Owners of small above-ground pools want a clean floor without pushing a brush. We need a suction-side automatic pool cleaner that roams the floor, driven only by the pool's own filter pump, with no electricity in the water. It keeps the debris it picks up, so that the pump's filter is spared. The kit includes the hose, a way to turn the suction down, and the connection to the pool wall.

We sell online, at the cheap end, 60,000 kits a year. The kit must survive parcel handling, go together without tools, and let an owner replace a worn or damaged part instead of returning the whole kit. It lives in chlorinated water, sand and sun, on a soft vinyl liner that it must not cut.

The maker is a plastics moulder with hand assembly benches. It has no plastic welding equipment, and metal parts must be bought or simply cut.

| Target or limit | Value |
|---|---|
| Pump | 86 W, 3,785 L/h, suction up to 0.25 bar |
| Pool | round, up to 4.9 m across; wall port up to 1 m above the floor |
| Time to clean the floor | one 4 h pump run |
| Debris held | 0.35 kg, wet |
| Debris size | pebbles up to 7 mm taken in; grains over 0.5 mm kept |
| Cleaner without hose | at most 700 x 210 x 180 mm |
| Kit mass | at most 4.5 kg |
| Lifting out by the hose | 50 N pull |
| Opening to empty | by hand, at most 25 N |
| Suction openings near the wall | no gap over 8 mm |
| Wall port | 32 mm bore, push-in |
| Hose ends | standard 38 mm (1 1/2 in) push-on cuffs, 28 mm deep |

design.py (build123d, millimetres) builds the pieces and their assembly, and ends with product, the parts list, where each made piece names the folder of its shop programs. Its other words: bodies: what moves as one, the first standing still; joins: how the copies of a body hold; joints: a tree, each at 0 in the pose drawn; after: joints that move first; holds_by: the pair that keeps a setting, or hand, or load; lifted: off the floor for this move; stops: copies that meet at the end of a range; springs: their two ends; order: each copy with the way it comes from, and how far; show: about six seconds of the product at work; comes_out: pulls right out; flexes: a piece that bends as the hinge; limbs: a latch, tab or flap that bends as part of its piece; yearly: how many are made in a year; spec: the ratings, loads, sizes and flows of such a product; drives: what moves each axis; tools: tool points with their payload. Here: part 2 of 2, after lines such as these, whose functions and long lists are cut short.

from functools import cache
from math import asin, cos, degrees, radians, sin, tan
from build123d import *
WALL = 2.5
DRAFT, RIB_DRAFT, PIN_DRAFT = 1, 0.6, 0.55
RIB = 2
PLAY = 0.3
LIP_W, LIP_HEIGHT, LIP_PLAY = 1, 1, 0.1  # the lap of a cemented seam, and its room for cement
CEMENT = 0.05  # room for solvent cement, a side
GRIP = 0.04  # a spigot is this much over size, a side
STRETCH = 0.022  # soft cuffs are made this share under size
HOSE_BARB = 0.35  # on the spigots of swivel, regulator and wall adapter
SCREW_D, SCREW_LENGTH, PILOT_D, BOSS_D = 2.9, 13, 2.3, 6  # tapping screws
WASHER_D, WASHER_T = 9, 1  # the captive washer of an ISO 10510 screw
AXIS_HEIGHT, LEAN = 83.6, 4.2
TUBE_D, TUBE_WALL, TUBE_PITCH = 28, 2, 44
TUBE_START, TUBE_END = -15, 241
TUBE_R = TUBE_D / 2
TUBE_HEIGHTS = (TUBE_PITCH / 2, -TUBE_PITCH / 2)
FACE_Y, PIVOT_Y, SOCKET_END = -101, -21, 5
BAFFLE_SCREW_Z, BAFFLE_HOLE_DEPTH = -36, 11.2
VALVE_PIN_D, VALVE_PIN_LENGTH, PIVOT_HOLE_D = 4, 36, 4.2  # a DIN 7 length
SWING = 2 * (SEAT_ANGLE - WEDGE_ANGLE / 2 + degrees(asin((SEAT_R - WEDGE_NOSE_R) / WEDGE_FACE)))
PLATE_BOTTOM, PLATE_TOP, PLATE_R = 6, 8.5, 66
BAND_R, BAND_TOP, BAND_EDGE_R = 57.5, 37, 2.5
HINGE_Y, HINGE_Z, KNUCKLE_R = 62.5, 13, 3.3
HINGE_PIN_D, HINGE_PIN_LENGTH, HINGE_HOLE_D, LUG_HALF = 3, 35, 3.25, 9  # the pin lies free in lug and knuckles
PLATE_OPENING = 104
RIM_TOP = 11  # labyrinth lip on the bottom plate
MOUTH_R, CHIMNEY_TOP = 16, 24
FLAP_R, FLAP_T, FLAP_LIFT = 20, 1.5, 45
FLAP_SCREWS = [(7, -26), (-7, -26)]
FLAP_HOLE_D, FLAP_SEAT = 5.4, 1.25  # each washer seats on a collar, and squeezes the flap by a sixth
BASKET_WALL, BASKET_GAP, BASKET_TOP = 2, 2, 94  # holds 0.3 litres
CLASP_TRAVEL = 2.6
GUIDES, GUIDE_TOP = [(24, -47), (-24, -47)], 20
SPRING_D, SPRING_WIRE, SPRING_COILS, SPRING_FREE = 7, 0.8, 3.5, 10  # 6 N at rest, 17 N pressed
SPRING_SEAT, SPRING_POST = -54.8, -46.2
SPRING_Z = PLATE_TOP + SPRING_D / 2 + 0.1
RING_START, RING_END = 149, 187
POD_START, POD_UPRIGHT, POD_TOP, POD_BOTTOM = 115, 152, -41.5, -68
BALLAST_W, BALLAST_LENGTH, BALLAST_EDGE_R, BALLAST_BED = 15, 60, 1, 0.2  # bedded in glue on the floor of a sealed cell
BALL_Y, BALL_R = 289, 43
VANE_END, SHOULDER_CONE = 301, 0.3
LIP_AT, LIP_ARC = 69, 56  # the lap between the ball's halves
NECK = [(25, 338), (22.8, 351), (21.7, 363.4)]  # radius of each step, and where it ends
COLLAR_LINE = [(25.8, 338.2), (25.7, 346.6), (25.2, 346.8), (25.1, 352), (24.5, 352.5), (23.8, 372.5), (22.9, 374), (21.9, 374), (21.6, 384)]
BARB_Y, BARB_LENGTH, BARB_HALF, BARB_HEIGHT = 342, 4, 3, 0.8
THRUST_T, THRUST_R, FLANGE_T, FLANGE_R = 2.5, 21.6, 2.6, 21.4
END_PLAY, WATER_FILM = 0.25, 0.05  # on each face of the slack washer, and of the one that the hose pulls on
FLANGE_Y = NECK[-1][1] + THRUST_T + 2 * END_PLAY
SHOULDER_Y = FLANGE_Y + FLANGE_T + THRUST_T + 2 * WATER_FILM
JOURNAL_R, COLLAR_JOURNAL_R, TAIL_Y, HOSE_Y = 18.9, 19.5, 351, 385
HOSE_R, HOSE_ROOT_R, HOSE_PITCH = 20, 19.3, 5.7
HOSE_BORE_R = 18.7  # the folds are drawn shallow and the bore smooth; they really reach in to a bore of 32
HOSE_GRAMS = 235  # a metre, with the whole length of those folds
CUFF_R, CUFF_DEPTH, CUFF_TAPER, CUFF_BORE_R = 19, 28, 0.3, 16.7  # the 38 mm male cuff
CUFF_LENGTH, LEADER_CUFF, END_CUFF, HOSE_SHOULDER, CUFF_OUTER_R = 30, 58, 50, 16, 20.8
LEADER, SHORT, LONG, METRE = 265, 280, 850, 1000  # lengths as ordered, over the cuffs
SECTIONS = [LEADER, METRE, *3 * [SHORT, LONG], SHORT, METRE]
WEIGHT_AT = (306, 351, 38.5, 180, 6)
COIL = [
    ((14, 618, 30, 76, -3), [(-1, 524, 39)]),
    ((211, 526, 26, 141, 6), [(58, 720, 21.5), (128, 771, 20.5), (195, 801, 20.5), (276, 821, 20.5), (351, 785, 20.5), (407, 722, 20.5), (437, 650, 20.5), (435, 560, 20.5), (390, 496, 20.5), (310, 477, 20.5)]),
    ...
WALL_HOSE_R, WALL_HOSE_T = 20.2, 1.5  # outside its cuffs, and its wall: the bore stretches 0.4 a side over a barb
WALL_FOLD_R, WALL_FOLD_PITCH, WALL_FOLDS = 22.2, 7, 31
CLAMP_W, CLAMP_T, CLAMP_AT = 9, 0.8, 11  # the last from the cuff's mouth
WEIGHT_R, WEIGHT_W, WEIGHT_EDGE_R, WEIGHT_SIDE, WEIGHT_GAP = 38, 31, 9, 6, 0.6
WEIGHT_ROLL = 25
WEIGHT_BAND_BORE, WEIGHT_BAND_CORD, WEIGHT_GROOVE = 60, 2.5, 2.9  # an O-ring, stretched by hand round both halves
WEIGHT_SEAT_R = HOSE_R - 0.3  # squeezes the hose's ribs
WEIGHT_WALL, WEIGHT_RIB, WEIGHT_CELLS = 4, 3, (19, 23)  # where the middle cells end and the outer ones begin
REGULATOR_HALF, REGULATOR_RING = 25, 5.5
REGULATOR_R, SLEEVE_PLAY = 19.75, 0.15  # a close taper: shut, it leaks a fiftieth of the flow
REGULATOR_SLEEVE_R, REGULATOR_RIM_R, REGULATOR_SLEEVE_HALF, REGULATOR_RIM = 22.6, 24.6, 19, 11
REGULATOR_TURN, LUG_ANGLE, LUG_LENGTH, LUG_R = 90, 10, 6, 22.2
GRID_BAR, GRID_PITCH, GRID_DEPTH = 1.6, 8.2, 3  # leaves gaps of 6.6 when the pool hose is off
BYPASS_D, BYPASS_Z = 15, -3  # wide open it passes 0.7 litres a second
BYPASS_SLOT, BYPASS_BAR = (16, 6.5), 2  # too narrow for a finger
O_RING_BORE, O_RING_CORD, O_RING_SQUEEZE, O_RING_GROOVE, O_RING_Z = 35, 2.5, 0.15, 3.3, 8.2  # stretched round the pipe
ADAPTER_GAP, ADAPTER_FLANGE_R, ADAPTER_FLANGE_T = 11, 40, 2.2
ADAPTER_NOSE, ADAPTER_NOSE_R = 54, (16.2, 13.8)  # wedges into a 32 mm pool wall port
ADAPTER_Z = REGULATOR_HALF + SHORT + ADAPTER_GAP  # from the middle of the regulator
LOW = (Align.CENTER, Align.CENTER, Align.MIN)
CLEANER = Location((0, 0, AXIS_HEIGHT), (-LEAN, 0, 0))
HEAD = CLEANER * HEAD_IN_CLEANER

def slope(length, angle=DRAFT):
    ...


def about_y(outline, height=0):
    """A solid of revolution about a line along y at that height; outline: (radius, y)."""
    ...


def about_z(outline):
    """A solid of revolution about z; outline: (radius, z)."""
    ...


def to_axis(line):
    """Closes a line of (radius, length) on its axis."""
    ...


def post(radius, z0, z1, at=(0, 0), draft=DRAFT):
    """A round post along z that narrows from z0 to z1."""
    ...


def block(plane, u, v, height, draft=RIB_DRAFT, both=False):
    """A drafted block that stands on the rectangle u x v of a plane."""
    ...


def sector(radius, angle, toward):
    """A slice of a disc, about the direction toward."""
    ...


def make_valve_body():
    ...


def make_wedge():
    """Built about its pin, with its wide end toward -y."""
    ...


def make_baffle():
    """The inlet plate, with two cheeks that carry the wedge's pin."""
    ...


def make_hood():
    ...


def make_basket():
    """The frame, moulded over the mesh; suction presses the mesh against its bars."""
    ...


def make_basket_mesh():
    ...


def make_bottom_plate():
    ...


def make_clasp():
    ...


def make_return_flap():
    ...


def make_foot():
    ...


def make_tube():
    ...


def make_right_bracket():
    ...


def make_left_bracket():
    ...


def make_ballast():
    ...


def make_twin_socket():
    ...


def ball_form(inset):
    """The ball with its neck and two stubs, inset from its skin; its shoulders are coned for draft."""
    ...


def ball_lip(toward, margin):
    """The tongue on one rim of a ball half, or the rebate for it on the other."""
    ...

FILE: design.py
def make_ball_half():
    """Two alike, one turned half round the tubes' axis."""
    neck = NECK[1][0]
    with BuildPart() as half:
        add(ball_form(0))
        with BuildSketch(Plane.YZ):  # barbs for the collar
            Polygon((BARB_Y, neck - 1), (BARB_Y + BARB_LENGTH, neck - 1), (BARB_Y + BARB_LENGTH, neck - 0.3), (BARB_Y + 0.8, neck + BARB_HEIGHT), (BARB_Y, neck + BARB_HEIGHT), align=None)
            mirror(about=Plane.XZ)
        extrude(amount=BARB_HALF)
        add(ball_form(WALL), mode=Mode.SUBTRACT)
        with BuildPart():  # the vane keeps one tube's jet from drawing on the other
            add(block(Plane.YZ, (BALL_Y - BALL_R, VANE_END), (-0.7, 0.7), BALL_R, -0.5))
            add(ball_form(WALL / 2), mode=Mode.INTERSECT)
        for height in TUBE_HEIGHTS:  # stops for the tubes
            add(about_y([(TUBE_R - TUBE_WALL, TUBE_END + 0.3), (TUBE_R + 1, TUBE_END), (TUBE_R + 1, TUBE_END + RIB + 0.3), (TUBE_R - TUBE_WALL, TUBE_END + RIB)], height))
        split(bisect_by=Plane.YZ)
        add(ball_lip(LIP_AT, 0))
        add(ball_lip(-LIP_AT, LIP_PLAY), mode=Mode.SUBTRACT)
    return half.part


def collar_windows(past=1):
    return [block(Plane.XY.offset(side * (NECK[1][0] - 1)), (-BARB_HALF - 0.5, BARB_HALF + 0.5), (BARB_Y - 0.1, BARB_Y + BARB_LENGTH + 0.2), side * (4 + past), 0) for side in (1, -1)]


COLLAR_BORE = [(COLLAR_JOURNAL_R + PLAY - 0.15, COLLAR_LINE[-1][1]), (COLLAR_JOURNAL_R + PLAY, SHOULDER_Y), (NECK[2][0] + 0.05, SHOULDER_Y), (NECK[2][0] + 0.25, NECK[1][1] + 0.2),
               (NECK[1][0] + 0.05, NECK[1][1] + 0.2), (NECK[1][0] + 0.2, COLLAR_LINE[0][1] + 1), (NECK[1][0] + 0.9, COLLAR_LINE[0][1])]


def make_swivel_collar():
    with BuildPart() as collar:
        add(about_y([*COLLAR_LINE, *COLLAR_BORE]))
        add(collar_windows(), mode=Mode.SUBTRACT)
    return collar.part


CUFF_SEAT_R = CUFF_R + GRIP - CUFF_TAPER  # at the far end of a cuff


def make_swivel_spigot():
    """A barb holds the hose, and a shoulder keeps its cuff from rubbing on the collar."""
    tip, top = HOSE_Y + CUFF_DEPTH, FLANGE_Y + FLANGE_T
    with BuildPart() as spigot:
        add(about_y([(JOURNAL_R - 0.7, TAIL_Y), (JOURNAL_R - 0.2, TAIL_Y + 0.6), (JOURNAL_R, FLANGE_Y), (FLANGE_R, FLANGE_Y), (FLANGE_R, top),
                     (COLLAR_JOURNAL_R, top), (COLLAR_JOURNAL_R - 0.15, HOSE_Y - SHOULDER_CONE), (CUFF_R + GRIP, HOSE_Y),
                     (CUFF_SEAT_R, tip - 8), (CUFF_SEAT_R + HOSE_BARB, tip - 7.5), (CUFF_SEAT_R - 0.2, tip - 1), (CUFF_R - 1, tip),
                     (CUFF_BORE_R - 0.7, tip), (CUFF_BORE_R - 0.1, TAIL_Y)]))
    return spigot.part


def make_thrust_washer():
    with BuildPart() as washer:
        with BuildSketch():
            Circle(THRUST_R)
            Circle(COLLAR_JOURNAL_R + 0.2, mode=Mode.SUBTRACT)
        extrude(amount=THRUST_T)
    return washer.part


# ---------------------------------------------------------------- hose


def station(x, y, z, heading, climb):
    """A frame on the hose's centre line: z along the hose, x level and to its left."""
    left = Vector(-sin(radians(heading)), cos(radians(heading)), 0)
    return Plane((x, y, z), left, Vector(left.Y, -left.X, tan(radians(climb))))


SWIVEL = station(*(CLEANER * Pos(Y=HOSE_Y)).position, 90, -LEAN)
JOINTS = [SWIVEL, *[station(*joint) for joint, _ in COIL]]
OUTLET = JOINTS[-1].offset(REGULATOR_HALF)
WEIGHT = station(*WEIGHT_AT).location * Location((0, 0, 0), (90, WEIGHT_ROLL, 0))


def centre_line(start, lead, points, end, tail, past):
    """The line of one hose: straight in both cuffs and in the hose weight, and bent through the points between."""
    runs, bend = [(start, 0, lead)], [[]]
    for point in points:
        if len(point) == 3:
            bend[-1].append(Vector(point))
        else:
            runs.append((station(*point), -WEIGHT_W / 2 - HOSE_PITCH, WEIGHT_W / 2 + HOSE_PITCH))
            bend.append([])
    runs.append((end, -tail, past))
    with BuildLine() as line:
        straights = [Line(frame.offset(a).origin, frame.offset(b).origin) for frame, a, b in runs]
        for before, through, after in zip(straights, bend, straights[1:]):
            Spline(before @ 1, *through, after @ 0, tangents=(before % 1, after % 0), tangent_scalars=(1, 1))
    return Wire(line.edges())


def ribs(start, end):
    """Corrugations between two places on a hose, as (radius, length)."""
    count = 2 * round((end - start) / HOSE_PITCH)
    return [(HOSE_R if k % 2 else HOSE_ROOT_R, start + k * (end - start) / count) for k in range(count + 1)]


def bore(radius, start, end):
    """A smooth bore, in steps short enough to follow the bends."""
    count = round(abs(end - start) / (2 * HOSE_PITCH))
    return [(radius, start + k * (end - start) / count) for k in range(count + 1)]


def bent_hose(line, outline, frame):
    """Carries a closed outline of (radius, length) round a bent centre line; the hose is built about its first cuff."""
    rings = []
    for radius, length in outline:
        along = line.tangent_at(length / line.length)
        plane = Plane(line.position_at(length / line.length), Vector(0, 0, 1).cross(along), along)
        rings.append(frame.to_local_coords(Edge.make_circle(radius, plane)))
    with BuildPart() as hose:
        add(Solid(Shell([Face.make_surface_from_curves(a, b) for a, b in zip(rings, rings[1:] + rings[:1])])).fix(), clean=False)
    return hose.part


FREE_CUFF_R = CUFF_R * (1 - STRETCH)
FEMALE_CUFF = [(FREE_CUFF_R - CUFF_TAPER, CUFF_DEPTH + 0.5), (FREE_CUFF_R - CUFF_TAPER, CUFF_DEPTH - 1), (FREE_CUFF_R, 1), (CUFF_R, 0)]


def hose_line(k):
    """The last section ends in a second female cuff, the others in a male one."""
    end = (END_CUFF, 0) if k == len(COIL) - 1 else (HOSE_SHOULDER, CUFF_DEPTH)
    return centre_line(JOINTS[k], CUFF_LENGTH if k else LEADER_CUFF, COIL[k][1], JOINTS[k + 1], *end)


def female_cuff(length):
    """The outside of a female cuff, from its mouth to the ribs; the leader's has a bead."""
    bead = [(CUFF_OUTER_R, length - 21), (CUFF_OUTER_R + 0.7, length - 19), (CUFF_OUTER_R, length - 17)] if length == LEADER_CUFF else []
    return [(CUFF_OUTER_R - 0.7, 0), (CUFF_OUTER_R, 0.8), *bead, (CUFF_OUTER_R, length - 1.5)]


def make_hose_section(k):
    """A stock section as it lies in the coil: a cuff, corrugations, and a cuff."""
    line, cuff = hose_line(k), CUFF_LENGTH if k else LEADER_CUFF
    tip = line.length
    seam = tip - CUFF_DEPTH
    if k == len(COIL) - 1:
        end = [*ribs(cuff, tip - END_CUFF), *[(r, tip - s) for r, s in (*FEMALE_CUFF, *female_cuff(END_CUFF))[::-1]]]
    else:
        end = [*ribs(cuff, seam - HOSE_SHOULDER), (CUFF_OUTER_R, seam - HOSE_SHOULDER + 1.5), (CUFF_OUTER_R, seam - 1),
               (CUFF_R + GRIP, seam), (CUFF_SEAT_R, tip - 1), (CUFF_R - 1, tip), (CUFF_BORE_R, tip), (CUFF_BORE_R, seam - 1)]
    return bent_hose(line, [*female_cuff(cuff), *end, *bore(HOSE_BORE_R, seam - 4, CUFF_DEPTH + 3), *FEMALE_CUFF], JOINTS[k])


def make_wall_hose():
    """From the regulator to the wall, drawn straight and with its bore unstretched, as it is made."""
    cuff = (SHORT - WALL_FOLDS * WALL_FOLD_PITCH) / 2
    fold = ((WALL_HOSE_R, 0.5), (WALL_FOLD_R, 3), (WALL_FOLD_R, 4), (WALL_HOSE_R, 6.5))
    skin = [(WALL_HOSE_R, 0), *[(r, cuff + k * WALL_FOLD_PITCH + s) for k in range(WALL_FOLDS) for r, s in fold], (WALL_HOSE_R, SHORT)]
    return about_z([*skin, *[(r - WALL_HOSE_T, z) for r, z in skin[::-1]]])


def make_hose_clamp():
    """A steel band with a worm screw, as it lies closed round a cuff; the wing turns the screw by hand."""
    half, screw_x = CLAMP_W / 2, WALL_HOSE_R + 5
    with BuildPart() as clamp:
        add(about_z([(WALL_HOSE_R, -half), (WALL_HOSE_R + CLAMP_T, -half), (WALL_HOSE_R + CLAMP_T, half), (WALL_HOSE_R, half)]))
        add(block(Plane.YZ.offset(WALL_HOSE_R + CLAMP_T / 2), (-6, 6), (-half, half), 8, 0))
        add(block(Plane.YZ.offset(screw_x), (0, 10), (-2.5, 2.5), 2, 0, both=True))
        add(block(Plane.YZ.offset(screw_x), (9, 24), (-9, 9), 1.2, 0, both=True))
    return clamp.part


def weight_ring(inset):
    """The hose weight's ring about y, inset from its skin, and solid to the axis."""
    wide = WEIGHT_W / 2 - inset
    with BuildPart() as ring:
        with BuildSketch() as section:
            narrow = wide - slope(WEIGHT_R - HOSE_R - inset, WEIGHT_SIDE)
            Polygon(*to_axis([(HOSE_R - 1, -wide), (WEIGHT_R - inset, -narrow), (WEIGHT_R - inset, narrow), (HOSE_R - 1, wide)]), align=None)
            fillet(section.vertices().group_by(Axis.X)[-1], WEIGHT_EDGE_R - inset)
        revolve(axis=Axis.Y)
    return ring.part


def weight_pockets():
    """A weight half is cored out from its hidden side, between ribs."""
    base, rib = Plane.XY.offset(WEIGHT_GAP / 2), WEIGHT_RIB / 2
    with BuildPart() as pockets:
        for side in (1, -1):
            for flank in (1, -1):
                for start, end in ((rib, WEIGHT_CELLS[0]), (WEIGHT_CELLS[1], WEIGHT_R)):
                    add(block(base, (side * start, side * end), (flank * rib, flank * WEIGHT_W), WEIGHT_R))
        add(weight_ring(WEIGHT_WALL), mode=Mode.INTERSECT)
    return pockets.part


def weight_groove():
    """The O-ring's groove, which runs over the middle rib."""
    half, floor, top = WEIGHT_GROOVE / 2, WEIGHT_R - WEIGHT_BAND_CORD, WEIGHT_R + 1
    return about_y([(floor, -half), (floor, half), (top, half + 0.1), (top, -half - 0.1)])


def make_weight_shell():
    """Two alike, held together by an O-ring."""
    with BuildPart() as shell:
        add(weight_ring(0))
        add(about_y(to_axis([(WEIGHT_SEAT_R, -WEIGHT_W), (WEIGHT_SEAT_R, WEIGHT_W)])), mode=Mode.SUBTRACT)
        split(bisect_by=Plane.XY.offset(WEIGHT_GAP / 2))
        add([weight_pockets(), weight_groove()], mode=Mode.SUBTRACT)
    return shell.part


# ---------------------------------------------------------------- regulator and adapter

REGULATOR_END = REGULATOR_HALF + CUFF_DEPTH
REGULATOR_FLANGE, REGULATOR_FLANGE_R = REGULATOR_SLEEVE_HALF + PLAY, REGULATOR_R + 1.45
REGULATOR_BORE_R, RING_SEAT_R = REGULATOR_R - 4.15, REGULATOR_R - 0.45
REGULATOR_BORE = [(REGULATOR_BORE_R + slope(2 * REGULATOR_END, 0.5), REGULATOR_END), (REGULATOR_BORE_R, -REGULATOR_END)]  # one core, drawn away from the grid
SLEEVE_CREST, LUG_START = REGULATOR_SLEEVE_HALF - 5, REGULATOR_FLANGE - LUG_LENGTH


def sleeve_seat(z, inset=0):
    """A point of the sleeve's tapered bore, as (radius, z)."""
    return REGULATOR_R + SLEEVE_PLAY + slope(z + REGULATOR_SLEEVE_HALF) - inset, z


# The mouth clears the O-ring as far as the lugs' notches reach; then an unbroken cone leads it in
SLEEVE_BORE = [sleeve_seat(REGULATOR_SLEEVE_HALF, -0.65), sleeve_seat(LUG_START - 0.5, -0.65), sleeve_seat(LUG_START - 2.8), sleeve_seat(1 - REGULATOR_SLEEVE_HALF)]
GROOVE_R = sleeve_seat(O_RING_Z, O_RING_CORD * (1 - O_RING_SQUEEZE))[0]


def barbed_spigot(start, way):
    """A 38 mm spigot like the swivel's, from the cuff's mouth inward."""
    line = ((CUFF_R + GRIP, 0), (CUFF_SEAT_R, CUFF_DEPTH - 8), (CUFF_SEAT_R + HOSE_BARB, CUFF_DEPTH - 7.5), (CUFF_SEAT_R - 0.2, CUFF_DEPTH - 1), (CUFF_R - 1, CUFF_DEPTH))
    return [(radius, start + way * s) for radius, s in line]


def regulator_grid():
    """Three bars across the mouth of the pool-side spigot."""
    with BuildPart() as grid:
        add([block(Plane.XY.offset(-REGULATOR_END), (x - GRID_BAR / 2, x + GRID_BAR / 2), (-CUFF_R, CUFF_R), GRID_DEPTH) for x in (-GRID_PITCH, 0, GRID_PITCH)])
        add(post(REGULATOR_BORE_R + 1, -REGULATOR_END, 0, draft=0), mode=Mode.INTERSECT)
    return grid.part


def make_regulator_body():
    """A pipe with a bypass port underneath, a groove for the O-ring, and a flange and two stop lugs for the sleeve."""
    flange, below, above = REGULATOR_FLANGE, O_RING_Z - O_RING_GROOVE / 2, O_RING_Z + O_RING_GROOVE / 2
    with BuildPart() as body:
        add(about_z([*barbed_spigot(-REGULATOR_HALF, -1)[::-1], (RING_SEAT_R, 0.2 - REGULATOR_HALF), (RING_SEAT_R, -flange), sleeve_seat(0.3 - flange, SLEEVE_PLAY),
                     sleeve_seat(below - 0.1, SLEEVE_PLAY), (GROOVE_R, below), (GROOVE_R, above), sleeve_seat(above + 0.1, SLEEVE_PLAY), sleeve_seat(flange, SLEEVE_PLAY),
                     (REGULATOR_FLANGE_R, flange + 0.1), (REGULATOR_FLANGE_R, flange + RIB), (REGULATOR_R, flange + RIB + 0.2), (REGULATOR_R, REGULATOR_HALF - 0.1),
                     *barbed_spigot(REGULATOR_HALF, 1), *REGULATOR_BORE]))
        with BuildSketch(Plane.XY.offset(LUG_START)):
            add([sector(LUG_R, LUG_ANGLE, toward) for toward in (0, 180)])
            Circle(REGULATOR_R - 1, mode=Mode.SUBTRACT)
        extrude(amount=LUG_LENGTH + RIB / 2)
        add(about_y(to_axis([(BYPASS_D / 2, -LUG_R), (BYPASS_D / 2 - slope(LUG_R), 0)]), BYPASS_Z), mode=Mode.SUBTRACT)
        add(regulator_grid())
    return body.part


def sleeve_window(past=1):
    """Two slots, which never pass over the O-ring."""
    wide, high = BYPASS_SLOT
    return [block(Plane.YZ.offset(REGULATOR_BORE_R), (-wide / 2, wide / 2), (BYPASS_Z + side * BYPASS_BAR / 2, BYPASS_Z + side * (BYPASS_BAR / 2 + high)), 9 + past, 0) for side in (1, -1)]


def sleeve_notches():
    """The lugs run in these, from shut to open"""
    with BuildPart() as notches:
        with BuildSketch(Plane.XY.offset(REGULATOR_SLEEVE_HALF)):
            add([sector(LUG_R + PLAY, REGULATOR_TURN + LUG_ANGLE + 0.3, toward + REGULATOR_TURN / 2) for toward in (0, 180)])
            Circle(REGULATOR_BORE_R, mode=Mode.SUBTRACT)
        extrude(amount=-LUG_LENGTH, taper=RIB_DRAFT)
    return notches.part


def make_regulator_sleeve():
    """Turned by hand, its window uncovers the bypass port; the O-ring's friction keeps the setting."""
    half, rim = REGULATOR_SLEEVE_HALF, REGULATOR_SLEEVE_HALF - REGULATOR_RIM
    with BuildPart() as sleeve:
        add(about_z([sleeve_seat(-half, -0.4), (REGULATOR_SLEEVE_R - 1.2, -half), (REGULATOR_SLEEVE_R - 0.45, 2 - half), (REGULATOR_SLEEVE_R, rim), (REGULATOR_RIM_R - 0.1, rim + 1.5),
                     (REGULATOR_RIM_R, SLEEVE_CREST), (REGULATOR_RIM_R - 0.5, half), *SLEEVE_BORE]))
        add([sleeve_notches(), *sleeve_window()], mode=Mode.SUBTRACT)
    return sleeve.part


def make_regulator_ring():
    """Cemented to the body, it keeps the sleeve on, with or without a hose."""
    with BuildPart() as ring:
        add(about_z([(RING_SEAT_R + CEMENT, 0), (REGULATOR_FLANGE_R, 0), (REGULATOR_FLANGE_R + 0.2, REGULATOR_RING), (RING_SEAT_R + CEMENT + 0.1, REGULATOR_RING)]))
    return ring.part


ADAPTER_BORE = [(ADAPTER_NOSE_R[1] - RIB, ADAPTER_FLANGE_T + ADAPTER_NOSE), (ADAPTER_NOSE_R[0] - RIB, 0), (CUFF_R - 3, -2), (CUFF_R - 2.8, -ADAPTER_GAP), (CUFF_R - 2.4, -ADAPTER_GAP - CUFF_DEPTH)]


def make_wall_adapter():
    """Built about its flange, with the nose toward +z and a 38 mm spigot toward the hose."""
    face, seat = ADAPTER_FLANGE_T, CUFF_R + GRIP
    with BuildPart() as adapter:
        add(about_z([*barbed_spigot(-ADAPTER_GAP, -1)[::-1],
                     (seat + PLAY, 0.2 - ADAPTER_GAP), (seat + PLAY + 0.15, 0), (ADAPTER_FLANGE_R, 0), (ADAPTER_FLANGE_R - 0.05, face), (ADAPTER_NOSE_R[0], face), (ADAPTER_NOSE_R[1], face + ADAPTER_NOSE), *ADAPTER_BORE]))
        stop = block(Plane.XY, (seat - 1, seat + 1.6), (-RIB / 2, RIB / 2), 0.2 - ADAPTER_GAP)
        with PolarLocations(0, 6):
            add(stop)
    return adapter.part


# ---------------------------------------------------------------- standard parts


def make_tapping_screw(d, length):
    """Pan head with a cross recess."""
    head, high = 0.95 * d, 0.83 * d
    with BuildPart() as screw:
        add(about_z(to_axis([(0.1 * d, -length), (d / 2, 0.8 * d - length), (d / 2, 0), (head, 0), (head, 0.58 * high), (0.62 * d, high)])))
        with BuildSketch(Plane.XY.offset(high)):
            Rectangle(d, d / 4)
            Rectangle(d / 4, d)
        extrude(amount=-high / 2, mode=Mode.SUBTRACT)
    return screw.part


def make_washer_screw():
    """A tapping screw with a captive washer, built about the washer's underside."""
    with BuildPart() as screw:
        with Locations((0, 0, WASHER_T)):
            add(make_tapping_screw(SCREW_D, SCREW_LENGTH))
        Cylinder(WASHER_D / 2, WASHER_T, align=LOW)
    return screw.part


def make_pin(d, length):
    with BuildPart() as pin:
        Cylinder(d / 2, length, align=LOW)
        chamfer(pin.edges().filter_by(GeomType.CIRCLE), d / 10)
    return pin.part


def make_o_ring(groove=GROOVE_R, cord=O_RING_CORD):
    """As it lies stretched in its groove."""
    with BuildPart() as ring:
        Torus(groove + cord / 2, cord / 2)
    return ring.part


def make_clasp_spring():
    with BuildPart() as spring:
        Cylinder(SPRING_D / 2, SPRING_POST - SPRING_SEAT, align=LOW)
        Hole(SPRING_D / 2 - SPRING_WIRE)
    return spring.part


ALONG_X, ALONG_Y, HALF_TURN = Rot(Y=90), Rot(X=-90), Rot(Y=180)

if __name__ == "__main__":
    tube, ball_half, thrust_washer, weight_shell = make_tube(), make_ball_half(), make_thrust_washer(), make_weight_shell()
    screw, washer_screw, hose_clamp = make_tapping_screw(SCREW_D, SCREW_LENGTH), make_washer_screw(), make_hose_clamp()
    outlet, weight_halves = OUTLET.location, (WEIGHT, WEIGHT * HALF_TURN)
    assembly = Compound(children=[
        CLEANER * make_valve_body(),  # Valve body-1
        CLEANER * Location((0, PIVOT_Y, 0), (SWING / 2, 0, 0)) * make_wedge(),  # Wedge-1
        CLEANER * Pos(-VALVE_PIN_LENGTH / 2, PIVOT_Y) * ALONG_X * make_pin(VALVE_PIN_D, VALVE_PIN_LENGTH),  # Valve pin-1
        CLEANER * make_baffle(),  # Baffle-1
        CLEANER * Location((0, FACE_Y - WALL, BAFFLE_SCREW_Z), (90, 0, 0)) * screw,  # Screw-1
        HEAD * make_hood(),  # Hood-1
        HEAD * make_basket(),  # Basket-1
        HEAD * make_basket_mesh(),  # Basket mesh-1
        HEAD * make_bottom_plate(),  # Bottom plate-1
        HEAD * Pos(-HINGE_PIN_LENGTH / 2, HINGE_Y, HINGE_Z) * ALONG_X * make_pin(HINGE_PIN_D, HINGE_PIN_LENGTH),  # Hinge pin-1
        HEAD * make_clasp(),  # Clasp-1
        HEAD * Pos(0, SPRING_SEAT, SPRING_Z) * ALONG_Y * make_clasp_spring(),  # Clasp spring-1
        *[HEAD * Pos(*at, PLATE_BOTTOM - 0.2) * HALF_TURN * washer_screw for at in GUIDES],  # Washer screw
        HEAD * Pos(Z=CHIMNEY_TOP) * make_return_flap(),  # Return flap-1
        *[HEAD * Pos(*at, CHIMNEY_TOP + FLAP_SEAT) * washer_screw for at in FLAP_SCREWS],  # Washer screw
        HEAD * make_foot(),  # Foot-1
        *[CLEANER * Pos(0, TUBE_START, height) * tube for height in TUBE_HEIGHTS],  # Tube
        CLEANER * make_right_bracket(),  # Right bracket-1
        CLEANER * make_left_bracket(),  # Left bracket-1
        CLEANER * Pos(0, (POD_START + RING_END) / 2, POD_BOTTOM + WALL + BALLAST_BED + BALLAST_W / 2) * make_ballast(),  # Ballast-1
        CLEANER * make_twin_socket(),  # Twin socket-1
        *[CLEANER * turn * ball_half for turn in (Rot(), HALF_TURN)],  # Ball half
        *[CLEANER * Pos(Y=y) * ALONG_Y * thrust_washer for y in (FLANGE_Y - END_PLAY - THRUST_T, FLANGE_Y + FLANGE_T + WATER_FILM)],  # Thrust washer
        CLEANER * make_swivel_spigot(),  # Swivel spigot-1
        CLEANER * make_swivel_collar(),  # Swivel collar-1
        JOINTS[0].location * make_hose_section(0),  # Leader hose-1
        JOINTS[1].location * make_hose_section(1),  # Long hose A-1
        JOINTS[2].location * make_hose_section(2),  # Short hose A-1
        JOINTS[3].location * make_hose_section(3),  # Long hose B-1
        JOINTS[4].location * make_hose_section(4),  # Short hose B-1
        JOINTS[5].location * make_hose_section(5),  # Long hose C-1
        JOINTS[6].location * make_hose_section(6),  # Short hose C-1
        JOINTS[7].location * make_hose_section(7),  # Long hose D-1
        JOINTS[8].location * make_hose_section(8),  # Short hose D-1
        JOINTS[9].location * make_hose_section(9),  # Long hose E-1
        *[half * weight_shell for half in weight_halves],  # Weight shell
        WEIGHT * ALONG_Y * make_o_ring(WEIGHT_R - WEIGHT_BAND_CORD, WEIGHT_BAND_CORD),  # Weight band-1
        outlet * make_regulator_body(),  # Regulator body-1
        outlet * Pos(Z=O_RING_Z) * make_o_ring(),  # O-ring-1
        outlet * make_regulator_sleeve(),  # Regulator sleeve-1
        outlet * Pos(Z=-REGULATOR_FLANGE - REGULATOR_RING) * make_regulator_ring(),  # Regulator ring-1
        outlet * Pos(Z=REGULATOR_HALF) * make_wall_hose(),  # Wall hose-1
        *[outlet * Pos(Z=z) * hose_clamp for z in (REGULATOR_HALF + CLAMP_AT, REGULATOR_HALF + SHORT - CLAMP_AT)],  # Hose clamp
        outlet * Pos(Z=ADAPTER_Z) * make_wall_adapter(),  # Wall adapter-1
    ])


def spot(frame, *point):
    """A point of a frame, in the product's coordinates."""
    return [round(v, 3) for v in (frame * Pos(*point)).position]


def way(frame, *direction):
    """A direction of a frame, in the product's coordinates."""
    return [round(v, 6) for v in (frame * Pos(*direction)).position - frame.position]


def made(name, material, finish, **more):
    return {name: {"folder": name.lower().replace(" ", "_"), "material": material, "finish": finish, **more}}


def stock_hose(k):
    kind = "leader hose" if k == 0 else "hose section"
    cuffs = "two female" if k >= len(COIL) - 1 else "male and female"
    return {"bought": f"corrugated pool cleaner {kind}, {SECTIONS[k]} long, {cuffs} 38 mm cuffs", "material": "EVA", "finish": WHITE, "flexible": True, "grams": round(HOSE_GRAMS * SECTIONS[k] / 1000)}


def put(copies, frame=None, direction=None, travel=0, **more):
    """A step of assembly: the copies come in against that direction of the frame."""
    return {"put": copies.split(", "), **({"from": way(frame, *direction), "travel": travel} if frame else {}), **more}


BLUE, PALE, WHITE, GREY = "#2a4fb8 plastic", "#cfd4e8 plastic", "#f3f2ee plastic", "#a9a9a9 plastic"
HOSES = ["Leader hose", *[f"{kind} hose {letter}" for letter in "ABCD" for kind in ("Long", "Short")], "Long hose E", "Wall hose"]
CLASP_COPIES = ["Clasp-1", "Washer screw-1", "Washer screw-2"]
OUT = OUTLET.location
LOWER_WEIGHT = WEIGHT * HALF_TURN
SUCTION = 0.25  # bar, from an 86 W filter pump that draws 3785 litres an hour

product = {
    "name": "Twin-tube suction pool cleaner",
    "yearly": 60000,
    "pieces": {  # ABS, PVC, PP and LDPE are UV-stabilised grades for pool water, listed under their plain names
        **made("Valve body", "ABS", BLUE),
        **made("Wedge", "TPU", "#e8e4d8 plastic"),
        **made("Baffle", "PVC", PALE),
        **made("Hood", "ABS", BLUE),
        **made("Basket", "PP", WHITE),
        **made("Basket mesh", "fabric", "white fabric"),
        **made("Bottom plate", "PVC", BLUE),
        **made("Clasp", "ABS", BLUE),
        **made("Clasp spring", "stainless steel 316", "stainless steel"),
        **made("Return flap", "rubber EPDM", "black rubber"),
        **made("Foot", "TPU", BLUE),
        **made("Tube", "PVC", "#e4e7f2 plastic"),
        **made("Right bracket", "ABS", BLUE),
        **made("Left bracket", "ABS", BLUE),
        **made("Ballast", "mild steel S235", "zinc steel"),
        **made("Twin socket", "ABS", "#d8dfec plastic"),
        **made("Ball half", "ABS", PALE),
        **made("Thrust washer", "acetal (POM)", WHITE),
        **made("Swivel spigot", "PP", PALE),
        **made("Swivel collar", "ABS", PALE),
        **made("Weight shell", "PVC", GREY),
        **made("Regulator body", "ABS", WHITE),
        **made("Regulator sleeve", "ABS", "#f1eff4 plastic"),
        **made("Regulator ring", "ABS", WHITE),
        **made("Wall adapter", "PP", "#7c777b plastic"),
        **made("Wall hose", "LDPE", "#6fe0c4 plastic", flexible=True),
        **{name: stock_hose(k) for k, name in enumerate(HOSES[:-1])},
        "Hose clamp": {"bought": f"worm-drive hose clamp for 32 to 50 mm, band {CLAMP_W} wide, with a wing screw to close it by hand, stainless steel A4", "material": "stainless steel 316", "finish": "stainless steel"},
        "Valve pin": {"bought": f"ISO2338 {VALVE_PIN_D}x{VALVE_PIN_LENGTH}", "material": "stainless steel 316", "finish": "stainless steel"},
        "Hinge pin": {"bought": f"ISO2338 {HINGE_PIN_D}x{HINGE_PIN_LENGTH}", "material": "stainless steel 316", "finish": "stainless steel"},
        "Screw": {"bought": f"TAPPING {SCREW_D}x{SCREW_LENGTH}", "material": "stainless steel 316", "finish": "stainless steel"},
        "Weight band": {"bought": f"O-ring {WEIGHT_BAND_BORE} x {WEIGHT_BAND_CORD}, EPDM 70 Shore A", "material": "rubber EPDM", "finish": "black rubber"},
        "Washer screw": {"bought": f"pan head tapping screw {SCREW_D} x {SCREW_LENGTH}, cross recess, with captive large washer, ISO 10510, stainless steel A4", "material": "stainless steel 316", "finish": "stainless steel",
                         "threads": [{"male": True, "d": SCREW_D, "pitch": -1.1, "from": [0, 0, 0], "to": [0, 0, WASHER_T - SCREW_LENGTH]}]},
        "O-ring": {"bought": f"O-ring {O_RING_BORE} x {O_RING_CORD}, EPDM 50 Shore A", "material": "rubber EPDM", "finish": "black rubber"},
    },

    "bodies": {
        "hose": [],
        "spigot": ["Swivel spigot-1"],
        "cleaner": ["Valve body-1", "Valve pin-1", "Baffle-1", "Screw-1", "Hood-1", "Tube-1", "Tube-2", "Right bracket-1", "Left bracket-1", "Ballast-1", "Twin socket-1",
                    "Ball half-1", "Ball half-2", "Thrust washer-1", "Thrust washer-2", "Swivel collar-1"],
        "wedge": ["Wedge-1"],
        "basket": ["Basket-1", "Basket mesh-1"],
        "plate": ["Bottom plate-1", "Hinge pin-1", "Foot-1", "Clasp spring-1", "Return flap-1", "Washer screw-3", "Washer screw-4"],
        "clasp": CLASP_COPIES,
        "sleeve": ["Regulator sleeve-1"],
    },
    "joins": [
        ["Hood-1", "Valve body-1", "glue"],
        ["Basket-1", "Basket mesh-1", "overmould"],
        ["Foot-1", "Bottom plate-1", "snap"],
        *[[f"Tube-{n}", socket, "glue"] for n in (1, 2) for socket in ("Valve body-1", "Right bracket-1", "Left bracket-1", "Twin socket-1")],
        ["Ballast-1", "Right bracket-1", "glue"],
        # Lapped seams, solvent-cemented like the tubes
        ["Left bracket-1", "Right bracket-1", "glue"],
        ["Ball half-1", "Ball half-2", "glue"],
        *[[f"Ball half-{n}", "Twin socket-1", "glue"] for n in (1, 2)],
        *[["Swivel collar-1", f"Ball half-{n}", "snap"] for n in (1, 2)],
        # The cuffs are pushed on by hand, over a barb or a taper, and pull off again; suction draws them together
        ["Leader hose-1", "Swivel spigot-1", "press"],
        *[[f"{a}-1", f"{b}-1", "press"] for a, b in zip(HOSES, HOSES[1:-1])],
        *[[f"Weight shell-{n}", "Long hose E-1", "clamp"] for n in (1, 2)],
        *[["Weight band-1", f"Weight shell-{n}", "snap"] for n in (1, 2)],  # stretched over the rim into its groove
        ["Long hose E-1", "Regulator body-1", "press"],
        ["Wall hose-1", "Regulator body-1", "press"],
        ["Wall adapter-1", "Wall hose-1", "press"],
        *[[f"Hose clamp-{n}", "Wall hose-1", "clamp"] for n in (1, 2)],  # these two cuffs must not pull off
        ["Regulator ring-1", "Regulator body-1", "glue"],
    ],
    "joints": [
        # The cleaner roams freely as far as its hose reaches
        {"name": "wander", "type": "hinge", "on": "hose", "moves": "spigot", "at": list(COIL[0][1][0]), "axis": [0, 0, 1], "range": [-30, 10], "flexes": "Leader hose-1", "holds_by": "load"},
        {"name": "swivel", "type": "hinge", "on": "spigot", "moves": "cleaner", "at": spot(CLEANER, 0, FLANGE_Y, 0), "axis": way(CLEANER, 0, 1, 0), "holds_by": "load", "lifted": True},
        {"name": "valve", "type": "hinge", "on": "cleaner", "moves": "wedge", "at": spot(CLEANER, 0, PIVOT_Y, 0), "axis": [-1, 0, 0], "range": [0, SWING], "holds_by": "load"},
        {"name": "plate", "type": "hinge", "on": "cleaner", "moves": "plate", "at": spot(HEAD, 0, HINGE_Y, HINGE_Z), "axis": [1, 0, 0], "range": [0, PLATE_OPENING],
         "after": {"clasp": CLASP_TRAVEL}, "holds_by": ["Clasp-1", "Hood-1"], "lifted": True},
        {"name": "clasp", "type": "slide", "on": "plate", "moves": "clasp", "at": spot(HEAD, 0, -BAND_R, SPRING_Z), "axis": way(HEAD, 0, 1, 0), "range": [0, CLASP_TRAVEL]},
        {"name": "basket", "type": "slide", "on": "cleaner", "moves": "basket", "at": spot(HEAD, 0, 0, BAND_TOP), "axis": way(HEAD, 0, 0, -1), "range": [0, BASKET_TOP],
         "after": {"clasp": CLASP_TRAVEL, "plate": PLATE_OPENING}, "comes_out": True, "holds_by": ["Basket-1", "Bottom plate-1"], "lifted": True},
        {"name": "regulator", "type": "hinge", "on": "hose", "moves": "sleeve", "at": spot(OUT, 0, 0, 0), "axis": way(OUT, 0, 0, -1), "range": [0, REGULATOR_TURN], "holds_by": ["O-ring-1", "Regulator sleeve-1"]},
    ],
    "stops": [
        *[{"joint": "valve", "at": at, "between": ["Wedge-1", "Valve body-1"]} for at in (0, SWING)],
        *[{"joint": "clasp", "at": at, "between": ["Clasp-1", "Bottom plate-1"]} for at in (0, CLASP_TRAVEL)],
        {"joint": "plate", "at": 0, "between": ["Bottom plate-1", "Hood-1"]},
        {"joint": "plate", "at": PLATE_OPENING, "between": ["Foot-1", "Hood-1"]},
        *[{"joint": "regulator", "at": at, "between": ["Regulator sleeve-1", "Regulator body-1"]} for at in (0, REGULATOR_TURN)],
    ],
    "limbs": [{"name": "flap", "of": "Return flap-1", "box": [[-FLAP_R - 1, -FLAP_R, -1], [FLAP_R + 1, FLAP_R + 1, FLAP_T + 1]],
               "at": spot(HEAD, 0, -FLAP_R, CHIMNEY_TOP + FLAP_T / 2), "axis": [1, 0, 0], "range": [0, FLAP_LIFT]}],
    "springs": [{"copy": "Clasp spring-1", "from": ["clasp", spot(HEAD, 0, SPRING_SEAT, SPRING_Z)], "to": ["plate", spot(HEAD, 0, SPRING_POST, SPRING_Z)]}],
    "drives": [],  # it has no motor: the pool's pump works it through the hose
    "tools": [{"on": "Bottom plate-1", "at": spot(HEAD, 0, 0, PLATE_BOTTOM), "payload_kg": 0.35}],  # the mouth, and a basketful of wet debris
    "order": [
        {"group": "valve", "steps": [put("Baffle-1"), put("Wedge-1", CLEANER, (0, 1, 0), 90), put("Valve pin-1", CLEANER, (1, 0, 0), 45)]},
        {"group": "manifold", "steps": [
            put("Ball half-1"), put("Ball half-2", CLEANER, (-1, 0, 0), 20), put("Twin socket-1", CLEANER, (0, -1, 0), 30),
            put("Thrust washer-1", CLEANER, (0, 1, 0), 10), put("Swivel spigot-1", CLEANER, (0, 1, 0), 25), put("Thrust washer-2", CLEANER, (0, 1, 0), 50), put("Swivel collar-1", CLEANER, (0, 1, 0), 80)]},
        {"group": "cleaner", "steps": [
            put("Valve body-1"), put("@valve", CLEANER, (0, -1, 0), 100), put("Screw-1", CLEANER, (0, -1, 0), 15), put("Hood-1", CLEANER, (0, -1, 0), 30),
            put("Tube-1, Tube-2", CLEANER, (0, 1, 0), 30),
            put("Right bracket-1", CLEANER, (1, 0, 0), 30), put("Ballast-1", CLEANER, (-1, 0, 0), 30), put("Left bracket-1", CLEANER, (-1, 0, 0), 30),
            put("@manifold", CLEANER, (0, 1, 0), 35)]},
        put("Bottom plate-1"),
        put("Clasp spring-1", HEAD, (0, 0, 1), 15),
        # The clasp comes down beyond the free spring's end, squeezes it, and drops into its slots, which then hold it
        put("Clasp-1", path=[way(HEAD, *move) for move in ((0, 0, WALL + 0.5), (0, -2, 0), (0, 0, 20))]),
        put("Washer screw-1, Washer screw-2", HEAD, (0, 0, -1), 15),
        put("Return flap-1", HEAD, (0, 0, 1), 10),
        put("Washer screw-3, Washer screw-4", HEAD, (0, 0, 1), 15),
        {"group": "filter", "steps": [put("Basket mesh-1"), put("Basket-1", HEAD, (0, 0, 1), BASKET_TOP)]},
        put("@filter", HEAD, (0, 0, 1), 25),
        put("@cleaner", HEAD, (0, 0, 1), BASKET_TOP, aside={copy: way(HEAD, 0, CLASP_TRAVEL, 0) for copy in CLASP_COPIES}),  # the hook's ramp pushes the clasp aside
        put("Hinge pin-1", HEAD, (1, 0, 0), 40),
        put("Foot-1", HEAD, (0, 0, -1), 15),
        *[put(f"{name}-1", in_place="wound") for name in HOSES[:-1]],
        put("Weight shell-1", WEIGHT, (0, 0, 1), 25),
        put("Weight shell-2", LOWER_WEIGHT, (0, 0, 1), 25),
        put("Weight band-1", WEIGHT, (0, 1, 0), 25),
        {"group": "regulator", "steps": [put("Regulator body-1"), put("O-ring-1", OUT, (0, 0, -1), 65),
                                         put("Regulator sleeve-1", OUT, (0, 0, -1), 75), put("Regulator ring-1", OUT, (0, 0, -1), 35)]},
        put("@regulator", OUT, (0, 0, 1), 30),
        {"group": "wall", "steps": [put("Wall hose-1"), put("Hose clamp-1", OUT, (0, 0, -1), 25), put("Hose clamp-2", OUT, (0, 0, 1), 25)]},
        put("@wall", OUT, (0, 0, 1), 30),
        put("Wall adapter-1", OUT, (0, 0, 1), 40),
    ],
    "show": [
        {"move": {"regulator": 45, "flap": FLAP_LIFT}, "seconds": 0.5},
        *[{"move": {"valve": SWING * (k % 2), "wander": -3 * k}, "seconds": 0.25} for k in range(1, 9)],
        {"move": {"swivel": 360, "wander": 0, "flap": 0}, "seconds": 1.5},
        {"move": {"clasp": CLASP_TRAVEL}, "seconds": 0.3},
        {"move": {"plate": PLATE_OPENING}, "seconds": 0.8},
        {"move": {"basket": BASKET_TOP}, "seconds": 0.8},
    ],
    "spec": {
        "grams": 4000,
        "flows": [{"of": "water", "bar": SUCTION, "in": spot(HEAD, 0, 0, RIM_TOP), "out": spot(OUT, 0, 0, ADAPTER_Z + ADAPTER_NOSE - 3), "open": {"flap": FLAP_LIFT}}],
        # The pump, and hauling it out by its hose. The pump really sucks, so that this pressure acts from outside
        "loads": [{"in": "Hood-1", "bar": SUCTION}, {"on": "Swivel spigot-1", "newtons": 50, "way": way(CLEANER, 0, 1, 0)}],
    },
}
